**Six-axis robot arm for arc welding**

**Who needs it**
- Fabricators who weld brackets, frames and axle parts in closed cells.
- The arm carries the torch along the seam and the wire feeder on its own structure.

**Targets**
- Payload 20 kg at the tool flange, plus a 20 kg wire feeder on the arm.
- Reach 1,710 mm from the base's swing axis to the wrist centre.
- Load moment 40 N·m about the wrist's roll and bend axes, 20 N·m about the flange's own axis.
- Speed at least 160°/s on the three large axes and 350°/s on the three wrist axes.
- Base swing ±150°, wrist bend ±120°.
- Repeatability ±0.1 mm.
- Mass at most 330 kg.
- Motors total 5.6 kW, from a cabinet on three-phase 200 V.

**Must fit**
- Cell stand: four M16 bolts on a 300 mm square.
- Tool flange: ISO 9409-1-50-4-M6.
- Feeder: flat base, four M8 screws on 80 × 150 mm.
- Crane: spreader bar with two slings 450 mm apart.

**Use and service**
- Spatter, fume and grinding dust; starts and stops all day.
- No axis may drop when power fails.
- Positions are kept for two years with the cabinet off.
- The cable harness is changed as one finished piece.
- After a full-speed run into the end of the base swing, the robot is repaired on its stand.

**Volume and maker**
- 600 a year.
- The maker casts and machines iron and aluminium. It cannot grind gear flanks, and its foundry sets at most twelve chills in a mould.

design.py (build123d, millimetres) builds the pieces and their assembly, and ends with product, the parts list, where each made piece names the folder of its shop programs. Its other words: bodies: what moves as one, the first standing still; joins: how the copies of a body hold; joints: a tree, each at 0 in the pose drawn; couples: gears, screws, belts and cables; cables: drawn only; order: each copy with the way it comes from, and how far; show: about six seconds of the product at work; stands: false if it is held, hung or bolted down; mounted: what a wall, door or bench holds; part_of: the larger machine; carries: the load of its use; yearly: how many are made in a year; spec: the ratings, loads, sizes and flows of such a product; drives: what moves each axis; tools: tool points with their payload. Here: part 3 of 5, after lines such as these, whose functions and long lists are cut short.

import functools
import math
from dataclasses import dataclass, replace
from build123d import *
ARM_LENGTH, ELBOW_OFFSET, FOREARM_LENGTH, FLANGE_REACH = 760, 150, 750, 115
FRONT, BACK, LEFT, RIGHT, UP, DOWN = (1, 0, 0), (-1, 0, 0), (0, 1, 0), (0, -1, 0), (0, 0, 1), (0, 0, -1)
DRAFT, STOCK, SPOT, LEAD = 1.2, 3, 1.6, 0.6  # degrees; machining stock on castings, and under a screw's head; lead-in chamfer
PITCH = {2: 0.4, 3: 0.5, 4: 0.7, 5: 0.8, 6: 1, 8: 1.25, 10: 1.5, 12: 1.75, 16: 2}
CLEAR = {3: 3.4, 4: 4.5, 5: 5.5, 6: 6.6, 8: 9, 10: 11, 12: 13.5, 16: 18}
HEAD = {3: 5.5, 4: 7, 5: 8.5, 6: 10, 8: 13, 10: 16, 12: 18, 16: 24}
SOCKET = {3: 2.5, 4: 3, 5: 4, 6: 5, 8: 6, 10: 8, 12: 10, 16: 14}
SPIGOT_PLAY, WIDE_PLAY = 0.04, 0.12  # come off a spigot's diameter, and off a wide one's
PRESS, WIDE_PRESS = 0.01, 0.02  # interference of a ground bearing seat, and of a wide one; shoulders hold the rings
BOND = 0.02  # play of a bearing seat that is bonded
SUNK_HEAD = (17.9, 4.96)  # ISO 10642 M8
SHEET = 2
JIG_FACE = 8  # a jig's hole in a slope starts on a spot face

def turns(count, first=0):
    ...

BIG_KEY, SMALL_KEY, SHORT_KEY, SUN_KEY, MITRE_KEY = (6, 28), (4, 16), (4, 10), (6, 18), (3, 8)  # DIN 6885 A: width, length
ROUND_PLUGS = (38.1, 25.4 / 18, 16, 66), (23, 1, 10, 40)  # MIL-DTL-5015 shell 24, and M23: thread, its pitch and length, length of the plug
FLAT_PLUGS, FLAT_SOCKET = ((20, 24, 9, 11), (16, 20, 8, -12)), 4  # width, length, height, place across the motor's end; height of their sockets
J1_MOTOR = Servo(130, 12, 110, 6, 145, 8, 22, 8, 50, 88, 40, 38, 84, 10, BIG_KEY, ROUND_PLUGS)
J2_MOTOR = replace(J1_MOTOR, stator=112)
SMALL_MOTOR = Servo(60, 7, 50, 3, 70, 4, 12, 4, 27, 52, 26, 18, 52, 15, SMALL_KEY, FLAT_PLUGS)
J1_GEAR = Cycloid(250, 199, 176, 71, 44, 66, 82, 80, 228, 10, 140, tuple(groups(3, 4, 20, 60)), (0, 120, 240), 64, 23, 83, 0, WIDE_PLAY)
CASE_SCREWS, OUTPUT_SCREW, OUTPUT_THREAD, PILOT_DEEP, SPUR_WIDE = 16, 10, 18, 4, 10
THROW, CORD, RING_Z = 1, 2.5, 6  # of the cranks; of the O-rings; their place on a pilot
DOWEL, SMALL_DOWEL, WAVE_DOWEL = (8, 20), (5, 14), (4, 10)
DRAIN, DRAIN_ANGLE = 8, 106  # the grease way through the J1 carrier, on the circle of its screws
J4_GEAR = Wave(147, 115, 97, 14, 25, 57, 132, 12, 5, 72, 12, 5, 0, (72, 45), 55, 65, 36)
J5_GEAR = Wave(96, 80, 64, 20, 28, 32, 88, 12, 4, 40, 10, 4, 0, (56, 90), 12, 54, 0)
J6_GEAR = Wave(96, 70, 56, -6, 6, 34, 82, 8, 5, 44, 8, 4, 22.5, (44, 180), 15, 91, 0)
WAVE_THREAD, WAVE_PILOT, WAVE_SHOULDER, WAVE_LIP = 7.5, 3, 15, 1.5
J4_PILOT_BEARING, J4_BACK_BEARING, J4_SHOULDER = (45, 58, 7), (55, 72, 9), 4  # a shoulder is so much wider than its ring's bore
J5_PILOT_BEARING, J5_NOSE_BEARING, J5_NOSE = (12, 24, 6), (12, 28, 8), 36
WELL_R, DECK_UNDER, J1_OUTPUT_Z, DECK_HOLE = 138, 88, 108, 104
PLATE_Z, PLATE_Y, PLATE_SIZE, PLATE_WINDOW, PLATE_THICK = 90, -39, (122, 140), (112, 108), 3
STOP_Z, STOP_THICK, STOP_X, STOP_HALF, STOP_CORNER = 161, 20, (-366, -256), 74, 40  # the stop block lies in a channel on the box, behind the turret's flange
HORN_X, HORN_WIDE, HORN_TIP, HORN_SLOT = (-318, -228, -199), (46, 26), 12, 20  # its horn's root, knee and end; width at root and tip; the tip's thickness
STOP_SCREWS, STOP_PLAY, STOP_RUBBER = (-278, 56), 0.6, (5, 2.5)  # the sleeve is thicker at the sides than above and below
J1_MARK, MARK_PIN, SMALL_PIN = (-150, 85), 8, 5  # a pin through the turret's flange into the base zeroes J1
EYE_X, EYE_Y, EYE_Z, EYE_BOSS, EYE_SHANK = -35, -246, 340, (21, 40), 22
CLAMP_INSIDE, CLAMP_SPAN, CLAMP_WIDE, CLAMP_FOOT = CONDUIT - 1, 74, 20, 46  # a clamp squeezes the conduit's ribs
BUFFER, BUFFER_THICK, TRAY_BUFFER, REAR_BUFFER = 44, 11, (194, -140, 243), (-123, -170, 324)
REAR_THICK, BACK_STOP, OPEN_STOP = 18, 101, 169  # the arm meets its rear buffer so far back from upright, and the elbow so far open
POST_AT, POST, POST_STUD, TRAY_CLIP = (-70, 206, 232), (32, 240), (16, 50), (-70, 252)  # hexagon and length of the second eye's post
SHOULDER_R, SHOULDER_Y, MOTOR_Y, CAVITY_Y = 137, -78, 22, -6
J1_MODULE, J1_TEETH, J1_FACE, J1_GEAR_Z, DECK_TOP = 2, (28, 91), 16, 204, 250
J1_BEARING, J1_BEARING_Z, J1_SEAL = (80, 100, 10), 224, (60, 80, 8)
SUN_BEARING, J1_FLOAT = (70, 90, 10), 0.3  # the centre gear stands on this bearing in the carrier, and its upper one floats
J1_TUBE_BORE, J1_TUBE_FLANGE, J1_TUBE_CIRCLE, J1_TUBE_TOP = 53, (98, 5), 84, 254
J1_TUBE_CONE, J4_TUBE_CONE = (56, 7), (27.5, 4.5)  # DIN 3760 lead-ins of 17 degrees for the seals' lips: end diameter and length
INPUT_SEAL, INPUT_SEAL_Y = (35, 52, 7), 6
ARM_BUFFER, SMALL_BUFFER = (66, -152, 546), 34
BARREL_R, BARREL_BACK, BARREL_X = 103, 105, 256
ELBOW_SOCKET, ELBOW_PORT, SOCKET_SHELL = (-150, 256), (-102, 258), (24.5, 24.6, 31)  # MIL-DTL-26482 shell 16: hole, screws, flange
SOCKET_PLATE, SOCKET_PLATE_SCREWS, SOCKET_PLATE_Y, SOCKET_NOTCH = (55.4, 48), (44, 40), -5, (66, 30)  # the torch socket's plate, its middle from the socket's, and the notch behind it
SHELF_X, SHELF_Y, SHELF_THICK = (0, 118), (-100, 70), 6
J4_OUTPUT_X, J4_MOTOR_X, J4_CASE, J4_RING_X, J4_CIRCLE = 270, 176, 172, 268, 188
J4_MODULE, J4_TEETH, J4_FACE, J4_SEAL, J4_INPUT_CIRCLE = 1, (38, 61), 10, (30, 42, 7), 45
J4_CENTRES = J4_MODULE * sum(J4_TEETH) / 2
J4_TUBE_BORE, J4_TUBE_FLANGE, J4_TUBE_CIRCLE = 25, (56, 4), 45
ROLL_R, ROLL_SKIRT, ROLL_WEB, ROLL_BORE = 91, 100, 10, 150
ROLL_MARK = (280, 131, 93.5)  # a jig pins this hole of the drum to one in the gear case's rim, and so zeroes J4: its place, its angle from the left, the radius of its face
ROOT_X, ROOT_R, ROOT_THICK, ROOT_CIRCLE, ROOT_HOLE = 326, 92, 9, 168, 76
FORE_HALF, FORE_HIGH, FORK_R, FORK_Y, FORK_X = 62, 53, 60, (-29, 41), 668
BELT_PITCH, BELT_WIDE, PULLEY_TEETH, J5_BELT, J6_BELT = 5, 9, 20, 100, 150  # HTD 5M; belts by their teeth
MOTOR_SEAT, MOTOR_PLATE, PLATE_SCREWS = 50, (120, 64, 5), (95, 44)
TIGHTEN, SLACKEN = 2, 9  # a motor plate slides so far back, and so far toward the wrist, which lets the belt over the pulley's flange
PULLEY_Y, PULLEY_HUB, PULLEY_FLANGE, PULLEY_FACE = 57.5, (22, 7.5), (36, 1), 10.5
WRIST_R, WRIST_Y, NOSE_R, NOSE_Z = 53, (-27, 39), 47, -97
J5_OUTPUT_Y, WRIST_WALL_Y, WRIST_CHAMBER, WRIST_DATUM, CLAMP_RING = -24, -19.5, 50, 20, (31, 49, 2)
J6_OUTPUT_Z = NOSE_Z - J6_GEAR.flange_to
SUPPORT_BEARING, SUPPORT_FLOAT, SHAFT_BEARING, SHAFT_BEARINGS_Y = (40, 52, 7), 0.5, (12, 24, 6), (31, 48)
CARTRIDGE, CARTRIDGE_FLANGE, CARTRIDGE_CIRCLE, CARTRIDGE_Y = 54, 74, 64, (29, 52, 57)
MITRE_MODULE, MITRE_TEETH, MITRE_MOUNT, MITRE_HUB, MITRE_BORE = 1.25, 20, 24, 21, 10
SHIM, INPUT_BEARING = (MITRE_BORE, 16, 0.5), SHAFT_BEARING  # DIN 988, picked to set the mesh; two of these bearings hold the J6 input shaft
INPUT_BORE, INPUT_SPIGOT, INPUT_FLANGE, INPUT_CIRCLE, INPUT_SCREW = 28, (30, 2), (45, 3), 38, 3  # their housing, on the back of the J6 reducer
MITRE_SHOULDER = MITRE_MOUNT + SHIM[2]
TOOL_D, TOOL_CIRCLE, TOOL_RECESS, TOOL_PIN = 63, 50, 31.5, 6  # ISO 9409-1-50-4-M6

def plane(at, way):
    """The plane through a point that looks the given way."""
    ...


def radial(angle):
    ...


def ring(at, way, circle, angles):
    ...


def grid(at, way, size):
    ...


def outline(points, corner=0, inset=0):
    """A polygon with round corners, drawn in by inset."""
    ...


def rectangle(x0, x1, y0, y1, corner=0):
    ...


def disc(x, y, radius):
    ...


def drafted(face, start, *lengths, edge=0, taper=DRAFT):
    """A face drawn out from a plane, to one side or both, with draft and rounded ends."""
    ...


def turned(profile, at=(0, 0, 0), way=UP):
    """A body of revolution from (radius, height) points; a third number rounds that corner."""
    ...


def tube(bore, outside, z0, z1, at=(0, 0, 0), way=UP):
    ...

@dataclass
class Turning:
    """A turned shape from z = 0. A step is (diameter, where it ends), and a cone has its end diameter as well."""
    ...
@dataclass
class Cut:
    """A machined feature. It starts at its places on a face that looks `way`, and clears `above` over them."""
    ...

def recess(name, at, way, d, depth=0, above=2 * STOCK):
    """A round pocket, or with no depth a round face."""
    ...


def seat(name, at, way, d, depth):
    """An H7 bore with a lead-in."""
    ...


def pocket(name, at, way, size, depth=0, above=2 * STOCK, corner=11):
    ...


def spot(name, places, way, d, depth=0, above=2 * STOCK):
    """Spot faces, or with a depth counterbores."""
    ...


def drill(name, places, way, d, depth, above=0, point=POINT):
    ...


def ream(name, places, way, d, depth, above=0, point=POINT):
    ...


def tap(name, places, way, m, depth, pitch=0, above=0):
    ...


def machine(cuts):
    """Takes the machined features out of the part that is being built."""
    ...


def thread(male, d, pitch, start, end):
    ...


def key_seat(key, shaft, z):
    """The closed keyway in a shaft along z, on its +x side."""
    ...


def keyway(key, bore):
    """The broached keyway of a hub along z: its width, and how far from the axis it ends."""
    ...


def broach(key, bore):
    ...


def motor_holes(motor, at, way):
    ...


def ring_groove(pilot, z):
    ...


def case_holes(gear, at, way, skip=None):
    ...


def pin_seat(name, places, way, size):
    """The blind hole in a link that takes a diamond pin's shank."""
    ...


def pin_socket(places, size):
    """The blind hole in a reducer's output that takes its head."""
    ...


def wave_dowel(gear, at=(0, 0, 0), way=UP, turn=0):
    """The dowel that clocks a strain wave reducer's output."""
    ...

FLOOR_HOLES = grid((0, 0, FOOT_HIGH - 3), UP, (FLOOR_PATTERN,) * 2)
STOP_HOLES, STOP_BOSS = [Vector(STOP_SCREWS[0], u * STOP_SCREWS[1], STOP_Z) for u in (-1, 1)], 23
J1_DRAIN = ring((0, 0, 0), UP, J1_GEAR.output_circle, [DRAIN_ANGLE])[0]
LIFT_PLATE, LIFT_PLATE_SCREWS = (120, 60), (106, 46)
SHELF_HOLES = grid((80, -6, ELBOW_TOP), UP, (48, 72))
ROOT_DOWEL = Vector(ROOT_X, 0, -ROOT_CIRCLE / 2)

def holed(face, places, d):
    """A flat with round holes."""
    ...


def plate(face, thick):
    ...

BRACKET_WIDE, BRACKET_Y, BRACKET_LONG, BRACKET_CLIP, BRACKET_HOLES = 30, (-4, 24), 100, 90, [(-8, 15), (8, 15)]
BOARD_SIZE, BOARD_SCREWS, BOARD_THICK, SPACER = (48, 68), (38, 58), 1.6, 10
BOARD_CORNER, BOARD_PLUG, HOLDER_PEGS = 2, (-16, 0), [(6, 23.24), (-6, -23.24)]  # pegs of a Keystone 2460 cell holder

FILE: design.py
def make_harness_bracket():
    """An angle behind the connector plate, whose clip grips the leads and takes the twist of J1 off the inlets"""
    (low, high), t = BRACKET_Y, PLATE_THICK
    with BuildPart() as bracket:
        with BuildSketch(Plane.YZ) as section:
            add(outline([(high, 0), (low, 0), (low, BRACKET_LONG), (low + t, BRACKET_LONG), (low + t, t), (high, t)]))
            fillet(section.vertices().sort_by_distance((low, 0, 0))[0], 2 * t)
            fillet(section.vertices().sort_by_distance((low + t, t, 0))[0], t)
        extrude(amount=BRACKET_WIDE / 2, both=True)
        machine([drill("screws", [(x, y, t) for x, y in BRACKET_HOLES], UP, CLEAR[5], t), drill("clip", [(0, low + t, BRACKET_CLIP)], LEFT, CLEAR[6], t)])
    return bracket.part


FEEDER_HOLES = grid((64, -15, SHELF_THICK), UP, (80, 150))  # for the wire feeder; they lie beside the casting


def feeder_shelf_blank():
    return plate(rectangle(*SHELF_X, *SHELF_Y, 3), SHELF_THICK)


def feeder_shelf_cuts():
    return [Cut("sink", "shelf screws", UP, [Vector(p.X, p.Y, SHELF_THICK) for p in SHELF_HOLES], CLEAR[8], SHELF_THICK + 1), tap("feeder screws", FEEDER_HOLES, UP, 8, SHELF_THICK + 3)]


def make_feeder_shelf():
    """Its screws are sunk, so that the feeder lies flat."""
    with BuildPart() as shelf:
        add(feeder_shelf_blank())
        machine(feeder_shelf_cuts())
    return shelf.part


def make_motor_plate():
    """Slides in its slots to tighten the belt"""
    long, wide, thick = MOTOR_PLATE
    with BuildPart() as part:
        extrude(rectangle(-long / 2, long / 2, -wide / 2, wide / 2, 5), amount=thick)
        with BuildSketch():
            with Locations(*grid((0, 0, 0), UP, PLATE_SCREWS)):
                SlotCenterToCenter(TIGHTEN + SLACKEN, CLEAR[4])
            Circle(SMALL_MOTOR.pilot / 2 + 0.1)
            with Locations(*motor_holes(SMALL_MOTOR, (0, 0, 0), UP)):
                Circle(SMALL_MOTOR.screw / 2)
        extrude(amount=thick, mode=Mode.SUBTRACT)
    return part.part


@functools.cache
def make_conduit_clamp():
    """A hat of bent strip; its feet lie on z = 0"""
    half, high = CLAMP_INSIDE / 2, CLAMP_INSIDE
    under = [(CLAMP_FOOT, 0), (half, 0, 2 * SHEET), (half, high, SHEET)]
    over = [(half + SHEET, high + SHEET, 2 * SHEET), (half + SHEET, SHEET, SHEET), (CLAMP_FOOT, SHEET)]
    mirrored = lambda points: [(-x, *rest) for x, *rest in points[::-1]]
    corners = [*under, *mirrored(under), *mirrored(over), *over]
    with BuildPart() as clamp:
        with BuildSketch(Plane.XZ) as section:
            add(outline([p[:2] for p in corners]))
            for x, z, *radius in corners:
                if radius:
                    fillet(section.vertices().sort_by_distance((x, z, 0))[0], radius[0])
        extrude(amount=CLAMP_WIDE / 2, both=True)
        with GridLocations(CLAMP_SPAN, 0, 2, 1):
            Hole(CLEAR[6] / 2)
    return clamp.part


def make_socket_plate():
    """Closes the notch through which the torch socket slides in with its lead on"""
    wide, high = SOCKET_PLATE
    face = holed(rectangle(SOCKET_PLATE_Y - wide / 2, SOCKET_PLATE_Y + wide / 2, -high / 2, high / 2, 3), [(0, 0)], SOCKET_SHELL[0])
    face = holed(face, grid((0, 0, 0), UP, (SOCKET_SHELL[1],) * 2), 3)
    return plate(holed(face, grid((SOCKET_PLATE_Y, 0, 0), UP, SOCKET_PLATE_SCREWS), CLEAR[3]), PLATE_THICK)


LIFT_MARKS = [  # the robot from its right side, at 1 to 35
    ((-24, -23), (-24, -17), (-18.7, -8), (-40.1, -11.8), (-41.5, -7.7), (-21.4, -0.4)),  # folded
    ((-30, 3), (-30, 19)), ((-34.5, 15), (-30, 20), (-25.5, 15)),  # an arrow: lift it so
    ((18, -23), (18, -17), (23.3, -8), (23.3, 18), (44.7, 18)),  # upright
    ((13, -12), (46, 21)), ((46, -12), (13, 21))]  # crossed out


def make_lifting_plate():
    """Engraved with the folded pose, in which alone the robot may be lifted, and with a taller one crossed out"""
    wide, high = LIFT_PLATE
    with BuildPart() as part:
        add(plate(holed(rectangle(-wide / 2, wide / 2, -high / 2, high / 2, 4), grid((0, 0, 0), UP, LIFT_PLATE_SCREWS), CLEAR[4]), SHEET))
        machine([Cut("track", "engraving", UP, [Vector(0, 0, SHEET)], 1.5, 0.3, path=path) for path in LIFT_MARKS])
    return part.part


def make_pinion_washer():
    return plate(holed(disc(0, 0, J1_MOTOR.shaft / 2 + 4), [(0, 0)], CLEAR[6]), PLATE_THICK)


def make_clamp_ring():
    """Spreads the J5 output screws' load over the wrist's aluminium wall"""
    bore, outside, thick = CLAMP_RING
    return plate(holed(holed(disc(0, 0, outside / 2), [(0, 0)], bore), ring((0, 0, 0), UP, J5_GEAR.output_circle, turns(J5_GEAR.output_screws)), CLEAR[J5_GEAR.output_screw]), thick)


def make_battery_board():
    long, wide = BOARD_SIZE
    face = holed(rectangle(-long / 2, long / 2, -wide / 2, wide / 2, BOARD_CORNER), grid((0, 0, 0), UP, BOARD_SCREWS), 3.2)
    return plate(holed(face, HOLDER_PEGS, 2.64), BOARD_THICK)


# ================================================================ stops
STUD = (8, 12, 13, 5.3, 1.5)  # hexagon bolt: thread, length, flats, head, rubber under the head
SLEEVE_LONG = HORN_X[2] - HORN_X[1]


def stop_block_blank():
    with BuildPart() as blank:
        with BuildSketch() as flat:
            add(rectangle(*STOP_X, -STOP_HALF, STOP_HALF))
            fillet(flat.vertices().group_by(Axis.X)[-1], 4)
            fillet(flat.vertices().group_by(Axis.X)[0], STOP_CORNER)
            add(rectangle(STOP_X[1] - 1, HORN_X[2], -HORN_SLOT, HORN_SLOT))
        extrude(amount=STOP_THICK)
    return blank.part

def stop_block_cuts():
    (root, knee, end), (wide, slim) = HORN_X, ((w + HORN_SLOT) / 2 for w in HORN_WIDE)
    flanks = [((end + HORN_SLOT, u * slim), (knee, u * slim), (root, u * wide)) for u in (-1, 1)]
    return [pocket("tip", (knee + 22, 0, STOP_THICK), UP, (44, 64), STOP_THICK - HORN_TIP, 0),
            *[Cut("track", "horn's flank", UP, [Vector(0, 0, STOP_THICK)], HORN_SLOT, STOP_THICK + 0.5, path=path) for path in flanks],
            drill("screws", [(p.X, p.Y, STOP_THICK) for p in STOP_HOLES], UP, CLEAR[12], STOP_THICK + 1)]


def make_stop_block():
    """A tapered horn of normalised plate between two legs, along the grain; its tip meets the turret's dog just past either end of J1.
    The buffer takes a slow knock. A run at full speed and reach, 1.1 kJ, bends the horn by 32 at 41 kN and strains it by 15% of the 26% that it bears.
    The block is then renewed: its screws stand outside the turret's flange, and it slides out to the back"""
    with BuildPart() as block:
        add(stop_block_blank())
        machine(stop_block_cuts())
    return block.part


def horn_section(walls, corner=0):
    """The horn's tip, grown by this share of the sleeve's walls."""
    a, b = (size / 2 + walls * rubber for size, rubber in zip((HORN_WIDE[1], HORN_TIP), STOP_RUBBER))
    return rectangle(-a, a, -b, b, corner)


def make_stop_buffer():
    """A polyurethane sleeve, drawn tight on the horn"""
    with BuildPart() as sleeve:
        add(drafted(horn_section(1, 3), Plane.XY, SLEEVE_LONG, edge=0.8, taper=0.6))
        add(drafted(horn_section(-0.02), Plane.XY, SLEEVE_LONG, taper=0.6), mode=Mode.SUBTRACT)
    return sleeve.part


@functools.cache
def make_buffer_stud():
    d, length, flats, head, _ = STUD
    with BuildPart() as stud:
        with BuildSketch():
            RegularPolygon(flats / 2, 6, major_radius=False)
        extrude(amount=head)
        add(turned([(0, -length), (d / 2 - LEAD, -length), (d / 2, LEAD - length), (d / 2, 0), (0, 0)]))
    return stud.part


def buffer_outside(size, thick):
    """A polyurethane pad with a cored back; a thick one is hollow over its stud too"""
    with BuildPart() as pad:
        add(drafted(rectangle(-size / 2, size / 2, -size / 2, size / 2, 0.36 * size), Plane.XY, thick, edge=2.5, taper=2))
        add(turned([(10, -1), (size / 2 - 3.5, -1), (size / 2 - 4.5, thick - 5), (10.5, thick - 5)]), mode=Mode.SUBTRACT)
        if thick > BUFFER_THICK:
            add(turned([(0, BUFFER_THICK - 1), (5, BUFFER_THICK - 1, 2), (5.5, thick + 1), (0, thick + 1)]), mode=Mode.SUBTRACT)
    return pad.part


def buffer(size, thick=BUFFER_THICK):
    with BuildPart() as pad:
        add(buffer_outside(size, thick))
        add(Pos(0, 0, STUD[4]) * make_buffer_stud(), mode=Mode.SUBTRACT)
    return pad.part


def make_tray_buffer():
    """Stops J2 at the front."""
    return buffer(BUFFER)


def make_rear_buffer():
    """Stops J2 at the back; it stands in a sunk seat."""
    return buffer(BUFFER, REAR_THICK)


@functools.cache
def make_arm_buffer():
    """One stops the folding elbow, one the opening elbow."""
    return buffer(SMALL_BUFFER)


# ================================================================ lifting post
def hexagon_bar(flats, z0, z1):
    with BuildPart() as bar:
        with BuildSketch(Plane.XY.offset(z0)):
            RegularPolygon(flats / 2, 6, major_radius=False)
        extrude(amount=z1 - z0)
    return bar.part


def lifting_post_cuts():
    ends = (((0, 0, POST[1]), UP, 12, EYE_SHANK), ((0, 0, 0), DOWN, POST_STUD[0], POST_STUD[1] / 2))
    return [cut for end, way, m, long in ends for cut in (recess("end face", end, way, POST[0] + 12, above=1), tap("thread", [end], way, m, long + 4))]


def make_lifting_post():
    """Raises the second eye, so that the line between the two eyes passes over the folded robot's centre of gravity"""
    with BuildPart() as post:
        add(hexagon_bar(POST[0], 0, POST[1]))
        machine(lifting_post_cuts())
    return post.part


# ================================================================ gears
PRESSURE, BACKLASH = math.radians(20), {J1_MODULE: 0.06, J4_MODULE: 0.05, MITRE_MODULE: 0.04}  # comes off each wheel's teeth
# The spur gears run at 11 m/s, so they are finish-hobbed last, on their ground bores, from 42CrMo4 tempered to 30 HRC: no quench distorts them.


def half_tooth(module, teeth, radius):
    """Half the angle that an involute tooth takes up at this radius."""
    involute = lambda a: math.tan(a) - a
    base = module * teeth / 2 * math.cos(PRESSURE)
    return (math.pi / 2 - BACKLASH[module] / module) / teeth + involute(PRESSURE) - involute(math.acos(min(base / radius, 1)))


def tooth_gap(module, teeth):
    """The gap between the tooth on +x and the next one."""
    pitch, middle = module * teeth / 2, math.pi / teeth
    at = lambda radius, angle: (radius * math.cos(angle), radius * math.sin(angle))
    flank = [(r, middle - half_tooth(module, teeth, r)) for r in (pitch + module * k for k in (-0.85, -0.4, 0, 0.5, 1.1))]
    with BuildSketch() as gap:
        with BuildLine():
            one, other = (Spline(*[at(r, middle + way * a) for r, a in flank]) for way in (-1, 1))
            Line(one @ 1, other @ 1)
            ThreePointArc(one @ 0, at(pitch - 1.25 * module, middle), other @ 0)
        make_face()
    return gap.face()


def hob(module, teeth, z0, z1):
    """Cuts teeth into the part that is being built."""
    gap = Solid.extrude(Plane.XY.offset(z0 - 0.5) * tooth_gap(module, teeth), (0, 0, z1 - z0 + 1))
    add([Rot(0, 0, a) * gap for a in turns(teeth)], mode=Mode.SUBTRACT)


def tip_circle(module, teeth):
    return module * (teeth + 2) - 0.05


J1_PINION_FACE = (20, 20 + J1_FACE + 4)
J1_PINION = Turning([(40, J1_PINION_FACE[0]), (tip_circle(J1_MODULE, J1_TEETH[0]), J1_PINION_FACE[1]), (40, 42.5)], [(J1_MOTOR.shaft + 0.02, 42.5)])
J1_WHEEL_HIGH = J1_BEARING_Z - J1_GEAR_Z
J1_WHEEL = Turning([(tip_circle(J1_MODULE, J1_TEETH[1]), J1_FACE), (J1_BEARING[0] + 8, J1_WHEEL_HIGH)], [(J1_BEARING[0] + WIDE_PRESS + 0.02, J1_WHEEL_HIGH)])
J4_HUB = (24, 14)
J4_PINION = Turning([J4_HUB, (tip_circle(J4_MODULE, J4_TEETH[0]), J4_HUB[1] + J4_FACE)], [(SMALL_MOTOR.shaft + 0.02, J4_HUB[1] + J4_FACE)], 0.4)
J4_WHEEL = Turning([(J4_GEAR.bore - SPIGOT_PLAY, WAVE_PILOT), (tip_circle(J4_MODULE, J4_TEETH[1]), WAVE_PILOT + J4_FACE)], [(J4_SEAL[0] + 2, WAVE_PILOT + J4_FACE)], 0.4)
J4_WHEEL_SCREWS = turns(6)


def make_j1_pinion():
    with BuildPart() as gear:
        add(J1_PINION.solid())
        broach(BIG_KEY, J1_MOTOR.shaft)
        hob(J1_MODULE, J1_TEETH[0], *J1_PINION_FACE)
    return gear.part


def make_j1_wheel():
    with BuildPart() as gear:
        add(J1_WHEEL.solid())
        broach(SUN_KEY, J1_BEARING[0])
        hob(J1_MODULE, J1_TEETH[1], 0, J1_FACE)
    return gear.part


def j4_pinion_cuts():
    return [tap("set screw", [(0, J4_HUB[0] / 2, J4_HUB[1] / 2)], LEFT, 4, 8)]


def make_j4_pinion():
    with BuildPart() as gear:
        add(J4_PINION.solid())
        broach(SMALL_KEY, SMALL_MOTOR.shaft)
        machine(j4_pinion_cuts())
        hob(J4_MODULE, J4_TEETH[0], J4_HUB[1], J4_PINION.length)
    return gear.part


def j4_wheel_cuts():
    return [drill("screws", ring((0, 0, J4_WHEEL.length), UP, J4_INPUT_CIRCLE, J4_WHEEL_SCREWS), UP, CLEAR[4], J4_FACE + 0.5)]


def make_j4_wheel():
    with BuildPart() as gear:
        add(J4_WHEEL.solid())
        machine(j4_wheel_cuts())
        hob(J4_MODULE, J4_TEETH[1], WAVE_PILOT, J4_WHEEL.length)
    return gear.part


# ================================================================ turned pieces
def worked(turning, cuts):
    with BuildPart() as part:
        add(turning.solid())
        machine(cuts)
    return part.part


TUBE_SCREWS = turns(4, 45)
J1_TUBE_Z, J1_TUBE_RING = J1_OUTPUT_Z - J1_TUBE_FLANGE[1], J1_TUBE_FLANGE[1] + 4
J4_TUBE_X = J4_OUTPUT_X + ROLL_WEB + J4_TUBE_FLANGE[1]


def cable_tube(foot, seal, bore, long, cone, edge):
    """It ends in a cone, which opens its seal's lip from the spring's side"""
    return Turning([*foot, (seal[0], long - cone[1]), (seal[0], long, cone[0])], [(bore, long)], edge)


J1_TUBE = cable_tube([J1_TUBE_FLANGE, (J1_GEAR.bore - SPIGOT_PLAY, J1_TUBE_RING + 5)], J1_SEAL, J1_TUBE_BORE, J1_TUBE_TOP - J1_TUBE_Z, J1_TUBE_CONE, 0.5)
J4_TUBE = cable_tube([J4_TUBE_FLANGE], J4_SEAL, J4_TUBE_BORE, J4_TUBE_X - J4_MOTOR_X + 1, J4_TUBE_CONE, 0.4)


def j1_tube_cuts():
    return [drill("screws", ring((0, 0, 0), DOWN, J1_TUBE_CIRCLE, TUBE_SCREWS), DOWN, CLEAR[5], J1_TUBE_FLANGE[1] + 0.5)]


def make_j1_tube():
    """Keeps the harness out of the grease"""
    with BuildPart() as part:
        add(worked(J1_TUBE, j1_tube_cuts()))
        add(ring_groove(J1_GEAR.bore, J1_TUBE_RING), mode=Mode.SUBTRACT)
    return part.part


def j4_tube_cuts():
    return [drill("screws", ring((0, 0, 0), DOWN, J4_TUBE_CIRCLE, TUBE_SCREWS), DOWN, CLEAR[3], J4_TUBE_FLANGE[1] + 0.5)]


def make_j4_tube():
    return worked(J4_TUBE, j4_tube_cuts())


J4_SEAT, J4_FACE_Z, J4_LONG = (x - J4_MOTOR_X for x in (J4_OUTPUT_X - J4_GEAR.flange_to, BARREL_X, J4_RING_X))
J4_SINK, J4_SEAL_Z = 5.5, 4.5
J4_SCREW_TOP = J4_OUTPUT_X - J4_GEAR.shaft_to - J4_FACE - 4 - J4_MOTOR_X  # the wheel's screw heads; they run 2.5 clear of the case
J4_GEAR_CASE = Turning([(J4_CASE - 8, J4_FACE_Z - 34), (J4_CASE - WIDE_PLAY, J4_FACE_Z), (2 * BARREL_R, J4_LONG)],
                       [(J4_SEAL[0] + 4, J4_SEAL_Z), (J4_SEAL[1], J4_SCREW_TOP - 2.5), (J4_INPUT_CIRCLE + 13, J4_SCREW_TOP + 1), (68, 35), (J4_GEAR.body, J4_SEAT), (J4_GEAR.outside + 2, J4_LONG)])


def j4_gear_case_cuts():
    rim = ring((0, 0, J4_LONG), UP, J4_CIRCLE, turns(8, 22.5))
    return [seat("motor pilot", (0, J4_CENTRES, 0), DOWN, SMALL_MOTOR.pilot, 32),
            tap("motor screws", motor_holes(SMALL_MOTOR, (0, J4_CENTRES, 0), DOWN), DOWN, SMALL_MOTOR.screw, 11),
            tap("reducer screws", ring((0, 0, J4_SEAT), UP, J4_GEAR.case_circle, turns(J4_GEAR.case_screws)), UP, J4_GEAR.case_screw, 11),
            spot("rim screw heads", rim, UP, 9.5, J4_SINK, 0), drill("rim screws", rim, UP, CLEAR[5], J4_LONG - J4_FACE_Z + 0.5),
            ream("zeroing jig hole", [(-BARREL_R, 0, (J4_FACE_Z + J4_LONG) / 2)], BACK, SMALL_PIN, 10)]


def make_j4_gear_case():
    """Holds the J4 motor, gears and reducer; only its rim shows."""
    return worked(J4_GEAR_CASE, j4_gear_case_cuts())


DRUM_X = J4_OUTPUT_X - WAVE_PILOT
DRUM_LONG, DRUM_WEB = ROOT_X - DRUM_X, WAVE_PILOT + ROLL_WEB
ROLL_DRUM = Turning([(J4_GEAR.output + 14, WAVE_PILOT), (2 * ROLL_SKIRT, 9), (2 * ROLL_SKIRT, 21, 2 * ROLL_R), (2 * ROLL_R, DRUM_LONG)],
                    [(J4_GEAR.output, WAVE_PILOT), (J4_SEAL[0] + 0.05, DRUM_WEB), (ROLL_BORE, DRUM_LONG)])


def roll_drum_cuts():
    mark, way = ring((0, 0, ROLL_MARK[0] - DRUM_X), UP, 2 * ROLL_MARK[2], [ROLL_MARK[1]]), radial(ROLL_MARK[1])
    return [drill("reducer screws", ring((0, 0, DRUM_WEB), UP, J4_GEAR.output_circle, turns(J4_GEAR.output_screws)), UP, CLEAR[J4_GEAR.output_screw], ROLL_WEB + 0.5),
            tap("tube screws", ring((0, 0, DRUM_WEB), UP, J4_TUBE_CIRCLE, TUBE_SCREWS), UP, 3, ROLL_WEB + 1),
            tap("forearm screws", ring((0, 0, DRUM_LONG), UP, ROOT_CIRCLE, turns(6)), UP, 5, 13),
            ream("forearm dowel", [(0, ROOT_DOWEL.Z, DRUM_LONG)], UP, SMALL_DOWEL[0], SMALL_DOWEL[1] / 2 + 2),
            pin_seat("reducer dowel", wave_dowel(J4_GEAR, (0, 0, WAVE_PILOT), turn=180), DOWN, WAVE_DOWEL),
            spot("zeroing jig face", mark, way, JIG_FACE, above=ROLL_SKIRT - ROLL_MARK[2]), ream("zeroing jig hole", mark, way, SMALL_PIN, 9)]


def make_roll_drum():
    return worked(ROLL_DRUM, roll_drum_cuts())


SHAFT_END, MITRE_KEY_AT, MITRE_SCREW = 12, 18.5, 20  # from the wrist's centre
CLIP_Y, CLIP = SHAFT_BEARINGS_Y[1] + SHAFT_BEARING[2], (11.5, 1.1, 1, 15.2)  # DIN 471 12 x 1: groove, its width, thickness, outside
KEY_Y = PULLEY_Y + 10
CROSS_SHAFT = Turning([(MITRE_BORE - 0.02, MITRE_SHOULDER - SHAFT_END), (15, SHAFT_BEARINGS_Y[0] - SHAFT_END), (SHAFT_BEARING[0] + PRESS, PULLEY_Y + 20 - SHAFT_END)], edge=0.4)
HOUSING_STEPS = [y - CARTRIDGE_Y[0] for y in (WRIST_Y[1], FORK_Y[1] + 1, *CARTRIDGE_Y[1:], SHAFT_BEARINGS_Y[0] + SHAFT_BEARING[2], SHAFT_BEARINGS_Y[1])]
SHAFT_HOUSING = Turning(list(zip((SUPPORT_BEARING[0] + PRESS, SUPPORT_BEARING[0] + 3, CARTRIDGE - SPIGOT_PLAY, CARTRIDGE_FLANGE), HOUSING_STEPS)),
                        [(SHAFT_BEARING[1], HOUSING_STEPS[4]), (SHAFT_BEARING[1] - 3, HOUSING_STEPS[5]), (SHAFT_BEARING[1], HOUSING_STEPS[3])], 0.4)


def cross_shaft_cuts():
    return [key_seat(MITRE_KEY, MITRE_BORE, MITRE_KEY_AT - SHAFT_END), key_seat(SMALL_KEY, SHAFT_BEARING[0], KEY_Y - SHAFT_END)]


def make_cross_shaft():
    """Brings the J6 belt's turn to the mitre gears, on the J5 axis"""
    with BuildPart() as shaft:
        add(CROSS_SHAFT.solid())
        add(tube(CLIP[0], CLIP[3], CLIP_Y - SHAFT_END, CLIP_Y - SHAFT_END + CLIP[1]), mode=Mode.SUBTRACT)
        machine(cross_shaft_cuts())
    return shaft.part


def shaft_housing_cuts():
    return [drill("screws", ring((0, 0, SHAFT_HOUSING.length), UP, CARTRIDGE_CIRCLE, TUBE_SCREWS), UP, CLEAR[4], CARTRIDGE_Y[2] - CARTRIDGE_Y[1] + 0.3)]


def make_shaft_housing():
    """Carries the cross shaft, whose bearings slide into H6 seats up to a rib, and the wrist's support bearing on its nose"""
    return worked(SHAFT_HOUSING, shaft_housing_cuts())


INPUT_Z, INPUT_TOP = J6_GEAR.body_to - INPUT_SPIGOT[1], -J6_OUTPUT_Z - MITRE_SHOULDER  # the input housing's ends, from the J6 output face
INPUT_BEARINGS_Z, INPUT_LONG = (J6_GEAR.body_to, INPUT_TOP - INPUT_BEARING[2]), INPUT_TOP - INPUT_Z
INPUT_HOUSING = Turning([(INPUT_SPIGOT[0] - SPIGOT_PLAY, INPUT_SPIGOT[1]), (INPUT_FLANGE[0], INPUT_SPIGOT[1] + INPUT_FLANGE[1]), (INPUT_BORE - SPIGOT_PLAY, INPUT_LONG)],
                        [(INPUT_BEARING[1] - PRESS, INPUT_SPIGOT[1] + INPUT_BEARING[2]), (INPUT_BEARING[1] - 3, INPUT_LONG - INPUT_BEARING[2]), (INPUT_BEARING[1] - PRESS, INPUT_LONG)], 0.4)


def input_housing_cuts():
    return [drill("screws", ring((0, 0, INPUT_HOUSING.outside[1][1]), UP, INPUT_CIRCLE, TUBE_SCREWS), UP, CLEAR[INPUT_SCREW], INPUT_FLANGE[1] + 0.3)]


def make_input_housing():
    """Its two shoulders hold the J6 input shaft's bearings both ways, and lead the mitre gear's thrust of 50 N into the reducer's case"""
    return worked(INPUT_HOUSING, input_housing_cuts())


TOOL_THICK, TOOL_SINK = FLANGE_REACH + J6_OUTPUT_Z, 4.5
TOOL_FLANGE = Turning([(TOOL_D, TOOL_THICK + WAVE_PILOT)], [(TOOL_RECESS, TOOL_THICK), (J6_GEAR.output, TOOL_THICK + WAVE_PILOT)], 0.4)


def tool_flange_cuts():
    """ISO 9409-1-50-4-M6; the tool's face is z = 0."""
    screws = ring((0, 0, 0), DOWN, J6_GEAR.output_circle, turns(J6_GEAR.output_screws, J6_GEAR.first_screw))
    return [drill("screws", screws, DOWN, CLEAR[4], TOOL_THICK + 0.3), spot("screw heads", screws, DOWN, 7.5, TOOL_SINK, 0),
            tap("tool threads", ring((0, 0, 0), DOWN, TOOL_CIRCLE, turns(4, 45)), DOWN, 6, TOOL_THICK + 2),
            ream("tool pin", ring((0, 0, 0), DOWN, TOOL_CIRCLE, [0]), DOWN, TOOL_PIN, TOOL_THICK + 2),
            pin_seat("reducer dowel", wave_dowel(J6_GEAR, (0, 0, TOOL_THICK)), UP, WAVE_DOWEL)]


def make_tool_flange():
    return worked(TOOL_FLANGE, tool_flange_cuts())


# ================================================================ servo motors, bought
def servo_section(motor):
    """A square with notches for the flange screws."""
    half, notch = motor.square / 2, motor.circle / 8 ** 0.5 - 1.15 * motor.screw
    return outline([(u * a, v * b) for u, v in ((1, 1), (-1, 1), (-1, -1), (1, -1)) for a, b in ((half, notch), (notch, notch), (notch, half))[::u * v]], 0.6 * motor.screw)


def servo_levels(motor):
    """Where stator, brake and encoder end, and the diameter of the rotor's room."""
    return -motor.stator, -motor.stator - motor.brake, -motor.stator - motor.brake - motor.encoder, round(0.55 * motor.square)


def servo_sockets(motor):
    """Where the power plug and the encoder plug sit: round ones on the side toward +x, flat ones on the motor's end."""
    front, back, end, _ = servo_levels(motor)
    if motor.plugs == FLAT_PLUGS:
        return [Plane((0, across, end - FLAT_SOCKET), x_dir=FRONT, z_dir=DOWN) for *_, across in FLAT_PLUGS]
    return [plane(foot, FRONT) for foot in ((motor.square / 2, 0, (front + back) / 2), (motor.tail / 2, 0, (back + end) / 2))]


def round_thread(plug, foot=Plane.XY, male=True):
    d, pitch, long, _ = plug
    return [thread(male, d, pitch, foot.origin, foot.origin + foot.z_dir * long)]


def round_socket(plug, foot):
    """A threaded receptacle with a keyway."""
    d, _, high, _ = plug
    with BuildPart() as boss:
        add(Turning([(d, high)], [(d - 4, high)], 0.4).solid())
        with Locations((d / 2 - 2, 0, high)):
            Box(1.6, 2.2, high, mode=Mode.SUBTRACT)
    return foot.location * boss.part


@functools.cache
def make_round_plug(plug):
    """A keyed plug with a coupling nut; its mouth is z = 0."""
    d, _, high, long = plug
    nut = 0.57 * d
    with BuildPart() as body:
        add(turned([(d / 2, 0), (nut, 0), (nut, 0.6 * long, 1), (d / 2 - 1, 0.6 * long), (0.35 * d, long), (0, long), (0, 1), (d / 2 - 2.1, 1), (d / 2 - 2.1, high), (d / 2, high)]))
        with Locations((d / 2 - 2, 0, 0.8 * high)):
            Box(1.4, 2, 0.4 * high)
    return body.part


def flat_outline(plug, inset=0):
    """A flat plug's body; drawn in, its nose, which is keyed by a cut corner."""
    a, b = plug[1] / 2 - inset, plug[0] / 2 - inset
    return outline([(-a, -b), (a, -b), (a, b), (2 - a, b), (-a, b - 2)]) if inset else rectangle(-a, a, -b, b, 2)


def flat_screws(plug, foot=Plane.XY):
    return [foot.from_local_coords((u * (plug[1] / 2 - 2.5), u * (plug[0] / 2 - 2.5))) for u in (-1, 1)]


def flat_threads(plug, foot=Plane.XY, male=True):
    return [thread(male, 2, PITCH[2], p, p - foot.z_dir * (FLAT_SOCKET + (not male))) for p in flat_screws(plug, foot)]


def flat_socket(plug, foot):
    with BuildPart() as boss:
        extrude(flat_outline(plug), amount=FLAT_SOCKET, dir=DOWN)
        extrude(flat_outline(plug, 4.5), amount=FLAT_SOCKET - 1, dir=DOWN, mode=Mode.SUBTRACT)
    return foot.location * boss.part


@functools.cache
def make_flat_plug(plug):
    """A low angled plug with two captive M2 screws; it lies on z = 0, and its lead leaves toward +x."""
    with BuildPart() as body:
        extrude(flat_outline(plug), amount=plug[2], dir=UP)
        chamfer(body.edges().group_by(Axis.Z)[-1], 0.5)
        extrude(flat_outline(plug, 4.6), amount=FLAT_SOCKET - 1.2, dir=DOWN)
        for p in flat_screws(plug):
            add([tube(0, 2, -FLAT_SOCKET, 0, p), tube(0, 3.4, plug[2], plug[2] + 1.3, p)])
    return body.part


@functools.cache
def make_stator(motor):
    front, _, _, room = servo_levels(motor)
    with BuildPart() as stator:
        extrude(servo_section(motor), amount=-front, dir=DOWN)
        chamfer(stator.edges().group_by(Axis.Z)[0], 0.1 * motor.screw)
        with BuildSketch():
            RectangleRounded(motor.square, motor.square, motor.square / 8)
            with Locations(*motor_holes(motor, (0, 0, 0), UP)):
                Circle(CLEAR[motor.screw] / 2, mode=Mode.SUBTRACT)
        extrude(amount=-motor.flange)
        add(Turning([(motor.pilot - SPIGOT_PLAY, motor.pilot_high)]).solid())
        add(turned([(0, front), (room / 2, front), (room / 2, -motor.flange), (motor.shaft / 2 + 3, -motor.flange), (motor.shaft / 2 + 3, 20), (0, 20)]), mode=Mode.SUBTRACT)
    return stator.part


def rotor_cuts(motor):
    return [key_seat(motor.key, motor.shaft, motor.shaft_end - 1.5 - motor.key[1] / 2), *[tap("centre thread", [(0, 0, motor.shaft_end)], UP, 6, 16)] * (motor.key == BIG_KEY)]


@functools.cache
def make_rotor(motor):
    """Shaft, magnets, brake disc and code disc."""
    front, back, end, room = servo_levels(motor)
    steps = [(room - 6, end + 6), (motor.shaft / 2, back + 3), (room - 6, back + 7), (motor.shaft + 5.95, front + 6), (room - 1.5, -motor.flange - 4),
             (motor.shaft + 5.95, motor.shoulder), (motor.shaft, motor.shaft_end)]
    start = end + 4
    with BuildPart() as rotor:
        add(Pos(0, 0, start) * Turning([(d, z - start) for d, z in steps], edge=0.4).solid())
        machine(rotor_cuts(motor))
    return rotor.part


@functools.cache
def make_brake(motor):
    """Spring applied, released by 24 V; on a large motor it carries the power socket."""
    front, back, _, room = servo_levels(motor)
    with BuildPart() as brake:
        extrude(Plane.XY.offset(front) * servo_section(motor), amount=motor.brake, dir=DOWN)
        chamfer(brake.edges().group_by(Axis.Z)[0] + brake.edges().group_by(Axis.Z)[-1], 0.1 * motor.screw)
        add(turned([(0, back), (motor.shaft / 4 + 1, back), (motor.shaft / 4 + 1, back + 2.9), (room / 2, back + 2.9), (room / 2, back + 7.1), (motor.shaft / 2 + 3, back + 7.1), (motor.shaft / 2 + 3, front), (0, front)]), mode=Mode.SUBTRACT)
        if motor.plugs == ROUND_PLUGS:
            add(round_socket(motor.plugs[0], servo_sockets(motor)[0]))
    return brake.part


@functools.cache
def make_encoder(motor):
    _, back, end, room = servo_levels(motor)
    with BuildPart() as cap:
        with BuildSketch(Plane.XY.offset(end)):
            RectangleRounded(motor.tail, motor.tail, motor.tail_corner)
        extrude(amount=motor.encoder)
        fillet(cap.edges().group_by(Axis.Z)[0], motor.tail / 20)
        add(tube(0, room, end + 3, back), mode=Mode.SUBTRACT)
        if motor.plugs == ROUND_PLUGS:
            add(round_socket(motor.plugs[1], servo_sockets(motor)[1]))
        else:
            for plug, foot in zip(motor.plugs, servo_sockets(motor)):
                add(flat_socket(plug, foot))
                machine([spot("plug screws", flat_screws(plug, foot), DOWN, 2, FLAT_SOCKET + 1.5, 0)])
    return cap.part


# ================================================================ cycloidal reducers, bought
def cycloid_levels(gear):
    """From the output: first main bearing, two discs, second main bearing; and the radii of those bearings."""
    step, outer = (gear.case_to - 23) / 4, gear.output / 2 + 0.5
    return [23 + k * step for k in range(5)], outer - round(0.6 * step), outer


def cycloid_cranks(gear):
    return ring((0, 0, 0), UP, 2 * gear.crank_radius, gear.cranks)


def cycloid_posts(gear):
    inner = cycloid_levels(gear)[1]
    return ring((0, 0, 0), UP, gear.bore / 2 + inner, [a + 180 / len(gear.cranks) for a in gear.cranks]), inner - gear.bore / 2 - 16


@functools.cache
def make_cycloid_case(gear):
    levels, _, outer = cycloid_levels(gear)
    start = PILOT_DEEP + 1
    shape = Turning([(gear.pilot - 2, gear.flange_from - start), (gear.outside, gear.flange_to - start), (gear.pilot - gear.play, gear.case_to - start)],
                    [(2 * outer, levels[1] - start), (2 * outer - 5, levels[3] - start), (2 * outer, gear.case_to - start)])
    with BuildPart() as case:
        add(Pos(0, 0, start) * shape.solid())
        add(ring_groove(gear.pilot, gear.flange_to + RING_Z), mode=Mode.SUBTRACT)
        machine([drill("screws", case_holes(gear, (0, 0, gear.flange_to), UP), UP, CLEAR[gear.case_screw], gear.flange_to - gear.flange_from)])
    return case.part


def carrier_cuts(gear):
    on_face = lambda circle, angles: ring((0, 0, 0), UP, circle, angles)
    return [tap("output threads", on_face(gear.output_circle, gear.output_angles), DOWN, OUTPUT_SCREW, OUTPUT_THREAD, pitch=1.5),
            pin_socket(on_face(gear.output_circle, [gear.dowel]), DOWEL),
            *[tap("tube threads", on_face(J1_TUBE_CIRCLE, TUBE_SCREWS), DOWN, 5, 10),
              spot("grease drain", [J1_DRAIN], DOWN, DRAIN, cycloid_levels(gear)[0][1], 0),
              recess("sun bearing seat", (0, 0, gear.length), UP, SUN_BEARING[1], SUN_BEARING[2], 0),
              recess("room under its inner ring", (0, 0, gear.length), UP, SUN_BEARING[1] - 8, SUN_BEARING[2] + 1, 0)] * (gear == J1_GEAR)]


@functools.cache
def make_cycloid_carrier(gear):
    levels, inner, _ = cycloid_levels(gear)
    posts, post = cycloid_posts(gear)
    with BuildPart() as carrier:
        add(Turning([(gear.output - gear.play, levels[0]), (2 * inner, levels[1])], [(gear.bore, levels[1])], 0.4).solid())
        add(tube(gear.bore, 2 * inner, levels[3], gear.length))
        add([tube(0, post, levels[1], levels[3], at) for at in posts])
        for at in cycloid_cranks(gear):
            add(tube(0, 0.6 * gear.gear_radius, levels[0], gear.length, at), mode=Mode.SUBTRACT)
            if gear.gear_z < gear.length:
                add(tube(0, 2 * gear.gear_radius + 1, gear.gear_z - 0.5, levels[0], at), mode=Mode.SUBTRACT)
        machine([replace(cut, kind="spot") if cut.kind == "tap" else cut for cut in carrier_cuts(gear)])
    return carrier.part


@functools.cache
def make_main_bearing(gear):
    """Angular contact ball bearing, one of a pair."""
    levels, inner, outer = cycloid_levels(gear)
    return Turning([(2 * outer - 0.06, levels[1] - levels[0] - 0.05)], [(2 * inner, levels[1] - levels[0] - 0.05)], 0.4).solid()


@functools.cache
def make_cycloid_disc(gear, which):
    """The two discs run half a turn apart."""
    levels, _, outer = cycloid_levels(gear)
    (posts, post), throw = cycloid_posts(gear), Vector(THROW * (-1) ** which, 0, 0)
    face = holed(disc(throw.X, 0, outer - 2.7 - THROW), [throw], gear.bore - 1.5)
    face = holed(holed(face, [p + throw for p in posts], post + 2 * THROW + 1), [p + throw for p in cycloid_cranks(gear)], 0.6 * gear.gear_radius + 4)
    if gear == J1_GEAR:
        face = holed(face, [J1_DRAIN + throw], DRAIN + 2 * THROW)
    return plate(Plane.XY.offset(levels[1 + which] + 0.1) * face, levels[2] - levels[1] - 0.2)


@functools.cache
def make_crank(gear):
    """Crankshaft with two eccentrics and its spur gear."""
    levels = cycloid_levels(gear)[0]
    with BuildPart() as crank:
        add(tube(0, 0.6 * gear.gear_radius, min(gear.gear_z, levels[0]), max(gear.gear_z, gear.length - 2)))
        add(tube(0, 2 * gear.gear_radius, gear.gear_z, gear.gear_z + SPUR_WIDE))
        for which in (0, 1):
            add(tube(0, 0.6 * gear.gear_radius + 4, levels[1 + which] + 0.1, levels[2 + which] - 0.1, (THROW * (-1) ** which, 0, 0)))
    return crank.part


def sun_diameter(gear):
    return 2 * (gear.crank_radius - gear.gear_radius) - 1


def input_length(gear, output_y):
    """From the motor shaft's shoulder to the far face of the crank gears."""
    return MOTOR_Y - J2_MOTOR.shoulder - output_y - gear.gear_z


@functools.cache
def make_input_gear(gear, output_y):
    """Keyed to the motor's shaft; the lip seal runs on its hub, and a bonded seal under the screw's head shuts its bore."""
    long, socket_deep = input_length(gear, output_y), J2_MOTOR.shaft_end - J2_MOTOR.shoulder + 1
    (wide, reach), bore = keyway(BIG_KEY, J2_MOTOR.shaft), J2_MOTOR.shaft / 2 + 0.01
    with BuildPart() as shaft:
        add(Turning([(INPUT_SEAL[0], socket_deep + 5), (sun_diameter(gear) - 3, long - SPUR_WIDE), (sun_diameter(gear), long)], edge=1).solid())
        add(turned([(0, 0), (bore + 1, 0), (bore, 1), (bore, socket_deep), (CLEAR[6] / 2, socket_deep), (CLEAR[6] / 2, long), (0, long)]), mode=Mode.SUBTRACT)
        extrude(rectangle(0, reach, -wide / 2, wide / 2), amount=socket_deep, dir=UP, mode=Mode.SUBTRACT)
    return shaft.part


SUN_Z = J1_OUTPUT_Z + J1_GEAR.length
SUN_KEY_Z = (J1_GEAR_Z + J1_BEARING_Z) / 2 - SUN_Z

def make_sun_gear():
    """The J1 reducer's hollow input, which carries the large wheel between two ball bearings."""
    start, end = SUN_Z - SUN_BEARING[2], J1_BEARING_Z + J1_BEARING[2]
    steps = [(SUN_BEARING[0] + WIDE_PRESS, SUN_Z), (SUN_BEARING[0] + 5, SUN_Z + 2), (sun_diameter(J1_GEAR), J1_GEAR_Z - 2), (J1_BEARING[0] + 8, J1_GEAR_Z), (J1_BEARING[0] + WIDE_PRESS, end)]
    with BuildPart() as sun:
        add(Pos(0, 0, start - SUN_Z) * Turning([(d, z - start) for d, z in steps], [(J1_SEAL[0] + 4, end - start)], 0.4).solid())
        machine([key_seat(SUN_KEY, J1_BEARING[0], SUN_KEY_Z)])
    return sun.part


# ================================================================ strain wave reducers, bought
WAVE_BACK, J4_BACK = 3, J4_BACK_BEARING[2] + WAVE_LIP  # the case's back wall, and that of J4 round its bearing


def wave_levels(gear):
    """Where the output's bearing and the flexspline's cup end, and the radius of its teeth."""
    return round(0.4 * gear.body_to), gear.body_to - (J4_BACK if gear == J4_GEAR else WAVE_BACK) - 1, gear.output / 2 - 1


J4_PILOT_Z, J4_BACK_Z = wave_levels(J4_GEAR)[0] - J4_PILOT_BEARING[2], J4_GEAR.body_to - J4_BACK  # where the J4 input shaft's bearings stand
J5_PILOT_Z, J5_NOSE_Z = wave_levels(J5_GEAR)[0] - J5_PILOT_BEARING[2], J5_GEAR.body_to - 1  # where the J5 input shaft's bearings stand
J6_BACK_CUTS = [tap("housing threads", ring((0, 0, J6_GEAR.body_to), UP, INPUT_CIRCLE, TUBE_SCREWS), UP, INPUT_SCREW, WAVE_BACK)]


@functools.cache
def make_wave_case(gear):
    """Circular spline and outer race."""
    bearing, cup, teeth = wave_levels(gear)
    start, nose = min(gear.flange_from, WAVE_PILOT + 1), WAVE_PILOT + 1
    outside = [(gear.body - SPIGOT_PLAY, gear.flange_from)] * (gear.flange_from > start) + [(gear.outside, gear.flange_to), (gear.body - SPIGOT_PLAY, gear.body_to)]
    inside = [(TOOL_D + 3, nose)] * (start < nose) + [(gear.output + 0.02, bearing - 4), (gear.output + 8, bearing), (2 * teeth + 0.6, cup + 1)]
    if gear == J5_GEAR:
        lip = J5_NOSE_Z + J5_NOSE_BEARING[2]
        outside += [(J5_NOSE, lip + WAVE_LIP)]
        inside += [(J5_NOSE_BEARING[1], lip), (J5_NOSE_BEARING[1] - 4, lip + WAVE_LIP)]
    elif gear == J4_GEAR:
        inside += [(J4_BACK_BEARING[1], gear.body_to - WAVE_LIP), (J4_BACK_BEARING[1] - 4, gear.body_to)]
    else:
        inside += [(INPUT_SPIGOT[0], gear.body_to)]
    holes = ring((0, 0, gear.flange_from), DOWN, gear.case_circle, turns(gear.case_screws, gear.first_screw))
    with BuildPart() as case:
        add(Pos(0, 0, start) * Turning(*[[(d, z - start) for d, z in steps] for steps in (outside, inside)], 0.4).solid())
        machine([spot("screws", holes, DOWN, CLEAR[gear.case_screw], gear.flange_to - gear.flange_from, 0)])
        if gear == J6_GEAR:
            machine([spot("screw heads", holes, DOWN, 9.5, J4_SINK, 0), *J6_BACK_CUTS])
    return case.part


def wave_output_cuts(gear):
    return [tap("output threads", ring((0, 0, 0), DOWN, gear.output_circle, turns(gear.output_screws, gear.first_screw)), DOWN, gear.output_screw, WAVE_THREAD),
            pin_socket(wave_dowel(gear), WAVE_DOWEL)]


@functools.cache
def make_flexspline(gear):
    """Output hub with its crossed rollers, and the thin cup."""
    bearing, cup, teeth = wave_levels(gear)
    hub, bore, race = gear.output / 2 - SPIGOT_PLAY / 2, (gear.bore - 2) / 2 if gear.bore else 0, gear.output / 2 + 3.95
    with BuildPart() as output:
        add(turned([(bore, 0), (hub - 0.4, 0), (hub, 0.4), (hub, bearing - 3.95), (race, bearing - 3.95), (race, bearing - 0.05), (teeth, bearing - 0.05), (teeth, cup),
                    (teeth - 1, cup), (teeth - 1, bearing), (bore, bearing)]))
        machine([replace(cut, kind="spot") for cut in wave_output_cuts(gear)])
        if gear != J6_GEAR:
            _, outside, wide = J4_PILOT_BEARING if gear == J4_GEAR else J5_PILOT_BEARING
            machine([recess("pilot bearing seat", (0, 0, bearing), UP, outside, wide, 0), recess("room under its inner ring", (0, 0, bearing), UP, outside - 4, wide + 1, 0)])
    return output.part


def wave_input_cuts(gear):
    return {J4_GEAR: [tap("wheel threads", ring((0, 0, gear.shaft_to), UP, J4_INPUT_CIRCLE, J4_WHEEL_SCREWS), UP, 4, 4.5)],
            J5_GEAR: [key_seat(SHORT_KEY, gear.shaft, PULLEY_Y + BELT_MIDDLE + J5_OUTPUT_Y)],
            J6_GEAR: [key_seat(MITRE_KEY, MITRE_BORE, -J6_OUTPUT_Z - MITRE_KEY_AT)]}[gear]


@functools.cache
def make_wave_generator(gear):
    """Each input is stepped for its two bearings, and that of J6 for its mitre gear."""
    bearing, cup, teeth = wave_levels(gear)
    start, cam = cup - 9, (2 * teeth - 2.4, cup)
    if gear == J5_GEAR:
        start, steps = J5_PILOT_Z, [(gear.shaft + PRESS, bearing), (WAVE_SHOULDER, start), cam, (WAVE_SHOULDER, J5_NOSE_Z), (gear.shaft + PRESS, gear.shaft_to)]
    elif gear == J6_GEAR:
        (bore, _, wide), (low, high) = INPUT_BEARING, INPUT_BEARINGS_Z
        steps = [cam, (gear.shaft, low), (bore - BOND, low + wide), (bore - 0.5, high), (bore - BOND, high + wide), (MITRE_BORE - 0.02, gear.shaft_to)]
    else:
        pilot = J4_PILOT_BEARING[0]
        start, steps = J4_PILOT_Z, [(pilot + PRESS, bearing), (pilot + J4_SHOULDER, start), cam, (gear.shaft + J4_SHOULDER, J4_BACK_Z), (gear.shaft + PRESS, gear.shaft_to)]
    with BuildPart() as generator:
        add(Pos(0, 0, start) * Turning([(d, z - start) for d, z in steps], [(gear.bore, gear.shaft_to - start)] * bool(gear.bore), 0.4).solid())
        machine(wave_input_cuts(gear))
    return generator.part


# ================================================================ belts and mitre gears, bought
PULLEY_R, BELT_LAND, BELT_BACK = PULLEY_TEETH * BELT_PITCH / 2 / math.pi, 0.57, 1.17
BELT_TOOTH, PULLEY_SCREW = 1.5, 3.5  # radius of a tooth; from the hub's end
BELT_MIDDLE = PULLEY_HUB[1] + PULLEY_FLANGE[1] + PULLEY_FACE / 2
PULLEY_CUTS = [tap("set screw", [(0, PULLEY_HUB[0] / 2, PULLEY_SCREW)], LEFT, 4, 7)]
J5_PULLEY_CUTS = [tap("set screw", [(0, PULLEY_R - BELT_LAND, BELT_MIDDLE - PULLEY_HUB[1])], LEFT, 4, 10)]
MITRE_CUTS = [tap("set screw", [(0, MITRE_HUB / 2, MITRE_SCREW)], LEFT, 4, 7)]


def pulley(hub_long, cuts):
    rim, thick = PULLEY_FLANGE
    end, hub = hub_long + 2 * thick + PULLEY_FACE, [(PULLEY_HUB[0], hub_long)] * bool(hub_long)
    with BuildPart() as wheel:
        add(Turning([*hub, (rim, hub_long + thick), (2 * (PULLEY_R - BELT_LAND), end - thick), (rim, end)], [(SMALL_MOTOR.shaft + 0.02, end)], 0.3).solid())
        with BuildSketch(Plane.XY.offset(hub_long + thick)):
            with PolarLocations(PULLEY_R - BELT_LAND - 0.4, PULLEY_TEETH):
                Circle(BELT_TOOTH + 0.1)
        extrude(amount=PULLEY_FACE, mode=Mode.SUBTRACT)
        broach(SMALL_KEY, SMALL_MOTOR.shaft)
        machine(cuts)
    return wheel.part


@functools.cache
def make_pulley():
    return pulley(PULLEY_HUB[1], PULLEY_CUTS)


def make_j5_pulley():
    """It has no hub, so that the reducer's bearing stands right behind the belt; its set screw lies under a tooth gap."""
    return pulley(0, J5_PULLEY_CUTS)


def make_belt(teeth):
    """Its pulleys stand at the origin and toward -x."""
    span, inside = (teeth - PULLEY_TEETH) * BELT_PITCH / 2, PULLEY_R - BELT_LAND
    places = [(-BELT_PITCH * k, way * (inside - 0.4)) for k in range(1, round(span / BELT_PITCH)) for way in (-1, 1)]
    places += ring((0, 0, 0), UP, 2 * inside - 0.8, [a for a in turns(PULLEY_TEETH, -90) if a <= 90]) + ring((-span, 0, 0), UP, 2 * inside - 0.8, [a for a in turns(PULLEY_TEETH, 90) if a <= 270])
    with BuildPart() as belt:
        with BuildSketch():
            with Locations((-span / 2, 0)):
                SlotCenterToCenter(span, 2 * (PULLEY_R + BELT_BACK))
                SlotCenterToCenter(span, 2 * inside, mode=Mode.SUBTRACT)
            with Locations(*places):
                Circle(BELT_TOOTH)
        extrude(amount=BELT_WIDE / 2, both=True)
    return belt.part


@functools.cache
def make_mitre_gear():
    """Straight teeth toward an apex at the origin, one of them on +x; the hub lies toward +z."""
    pitch, module, toe = MITRE_MODULE * MITRE_TEETH / 2, MITRE_MODULE, 0.7
    cone, out = pitch * 2 ** 0.5, Vector(1, 0, -1).normalized()
    heel = lambda height: Vector(pitch, 0, pitch) + out * height
    flank = [(h, (cone + h) * half_tooth(module, MITRE_TEETH * 2 ** 0.5, cone + h) - 0.04) for h in (module * k for k in (-1.6, -0.5, 0, 0.5, 0.95))]
    section = [heel(h) + (0, way * half, 0) for way in (1, -1) for h, half in flank[::way]]
    root, bore = heel(-1.3 * module), MITRE_BORE / 2 + 0.01
    with BuildPart() as gear:
        add(turned([(bore, root.Z * toe + 1), (root.X * toe - 1, root.Z * toe + 1), (root.X * toe, root.Z * toe), (root.X, root.Z), (MITRE_HUB / 2, root.Z + root.X - MITRE_HUB / 2),
                    (MITRE_HUB / 2, MITRE_MOUNT), (bore, MITRE_MOUNT)]))
        tooth = Solid.make_loft([Wire.make_polygon([p * k for p in section]) for k in (toe + 0.01, 0.99)], ruled=True)
        add([Rot(0, 0, a) * tooth for a in turns(MITRE_TEETH)])
        broach(MITRE_KEY, MITRE_BORE)
        machine(MITRE_CUTS)
    return gear.part


# ================================================================ standard parts
def hexagon(flats, z, deep, mode):
    extrude(Plane.XY.offset(z) * outline([tuple(p)[:2] for p in ring((0, 0, 0), UP, 2 * flats / 3 ** 0.5, turns(6))]), amount=deep, dir=DOWN, mode=mode)


def shank(d, length):
    return [(0, -length), (d / 2 - min(LEAD, 0.12 * d), -length), (d / 2, min(LEAD, 0.12 * d) - length), (d / 2, 0)]


@functools.cache
def make_cap_screw(m, length):
    with BuildPart() as screw:
        add(turned([*shank(m, length), (HEAD[m] / 2, 0), (HEAD[m] / 2, 0.9 * m), (HEAD[m] / 2 - 0.1 * m, m), (0, m)]))
        hexagon(SOCKET[m], m, 0.55 * m, Mode.SUBTRACT)
    return screw.part


@functools.cache
def make_sunk_screw(m, length):
    with BuildPart() as screw:
        add(turned([*shank(m, length)[:3], (m / 2, -SUNK_HEAD[1]), (SUNK_HEAD[0] / 2, 0), (0, 0)]))
        hexagon(SOCKET[m] - 1, 0, 3.5, Mode.SUBTRACT)
    return screw.part


def make_post_stud():
    return turned([*shank(*POST_STUD), (0, 0)])


@functools.cache
def make_floor_bolt():
    """An M16 x 50 cap screw; the 25 that go into the cell's stand are left off"""
    with BuildPart() as bolt:
        add(turned([*shank(16, FLOOR_HOLES[0].Z), (HEAD[16] / 2, 0), (HEAD[16] / 2, 16, 1.5), (0, 16)]))
        hexagon(SOCKET[16], 16, 9, Mode.SUBTRACT)
    return bolt.part


@functools.cache
def make_set_screw(length):
    with BuildPart() as screw:
        add(turned([*shank(4, length), (0, 0)]))
        hexagon(2, 0, 2, Mode.SUBTRACT)
    return screw.part


@functools.cache
def make_grease_plug(d=12):
    """DIN 908"""
    with BuildPart() as plug:
        add(turned([*shank(d, 12), (d / 2 + 2.5, 0), (d / 2 + 2.5, 3, 0.6), (0, 3)]))
        hexagon(d / 2, 3, 7, Mode.SUBTRACT)
    return plug.part


@functools.cache
def make_grease_nipple():
    """DIN 71412 A, M6"""
    with BuildPart() as nipple:
        add(turned([*shank(6, 5.5), (2.4, 0), (2.4, 6), (3.25, 7.5, 1), (2.2, 10.5), (0, 10.5)]))
        hexagon(7, 3, 3, Mode.ADD)
    return nipple.part


@functools.cache
def make_lifting_eye():
    """JIS B 1168 M12, with a ring of 50 and 30"""
    with BuildPart() as eye:
        add(turned([*shank(12, EYE_SHANK), (12.5, 0), (12.5, 5), (9, 10), (0, 10)]))
        with Locations(Location((0, 0, 26), (90, 0, 0))):
            Torus(20, 5)
    return eye.part


@functools.cache
def make_key(key):
    """It stands up along z in its seat, whose floor is x = 0."""
    with BuildPart() as bar:
        with BuildSketch(Plane.YZ):
            SlotOverall(key[1], key[0], rotation=90)
        extrude(amount=key[0])
    return bar.part


@functools.cache
def make_dowel(size):
    return Turning([size], edge=0.4).solid()
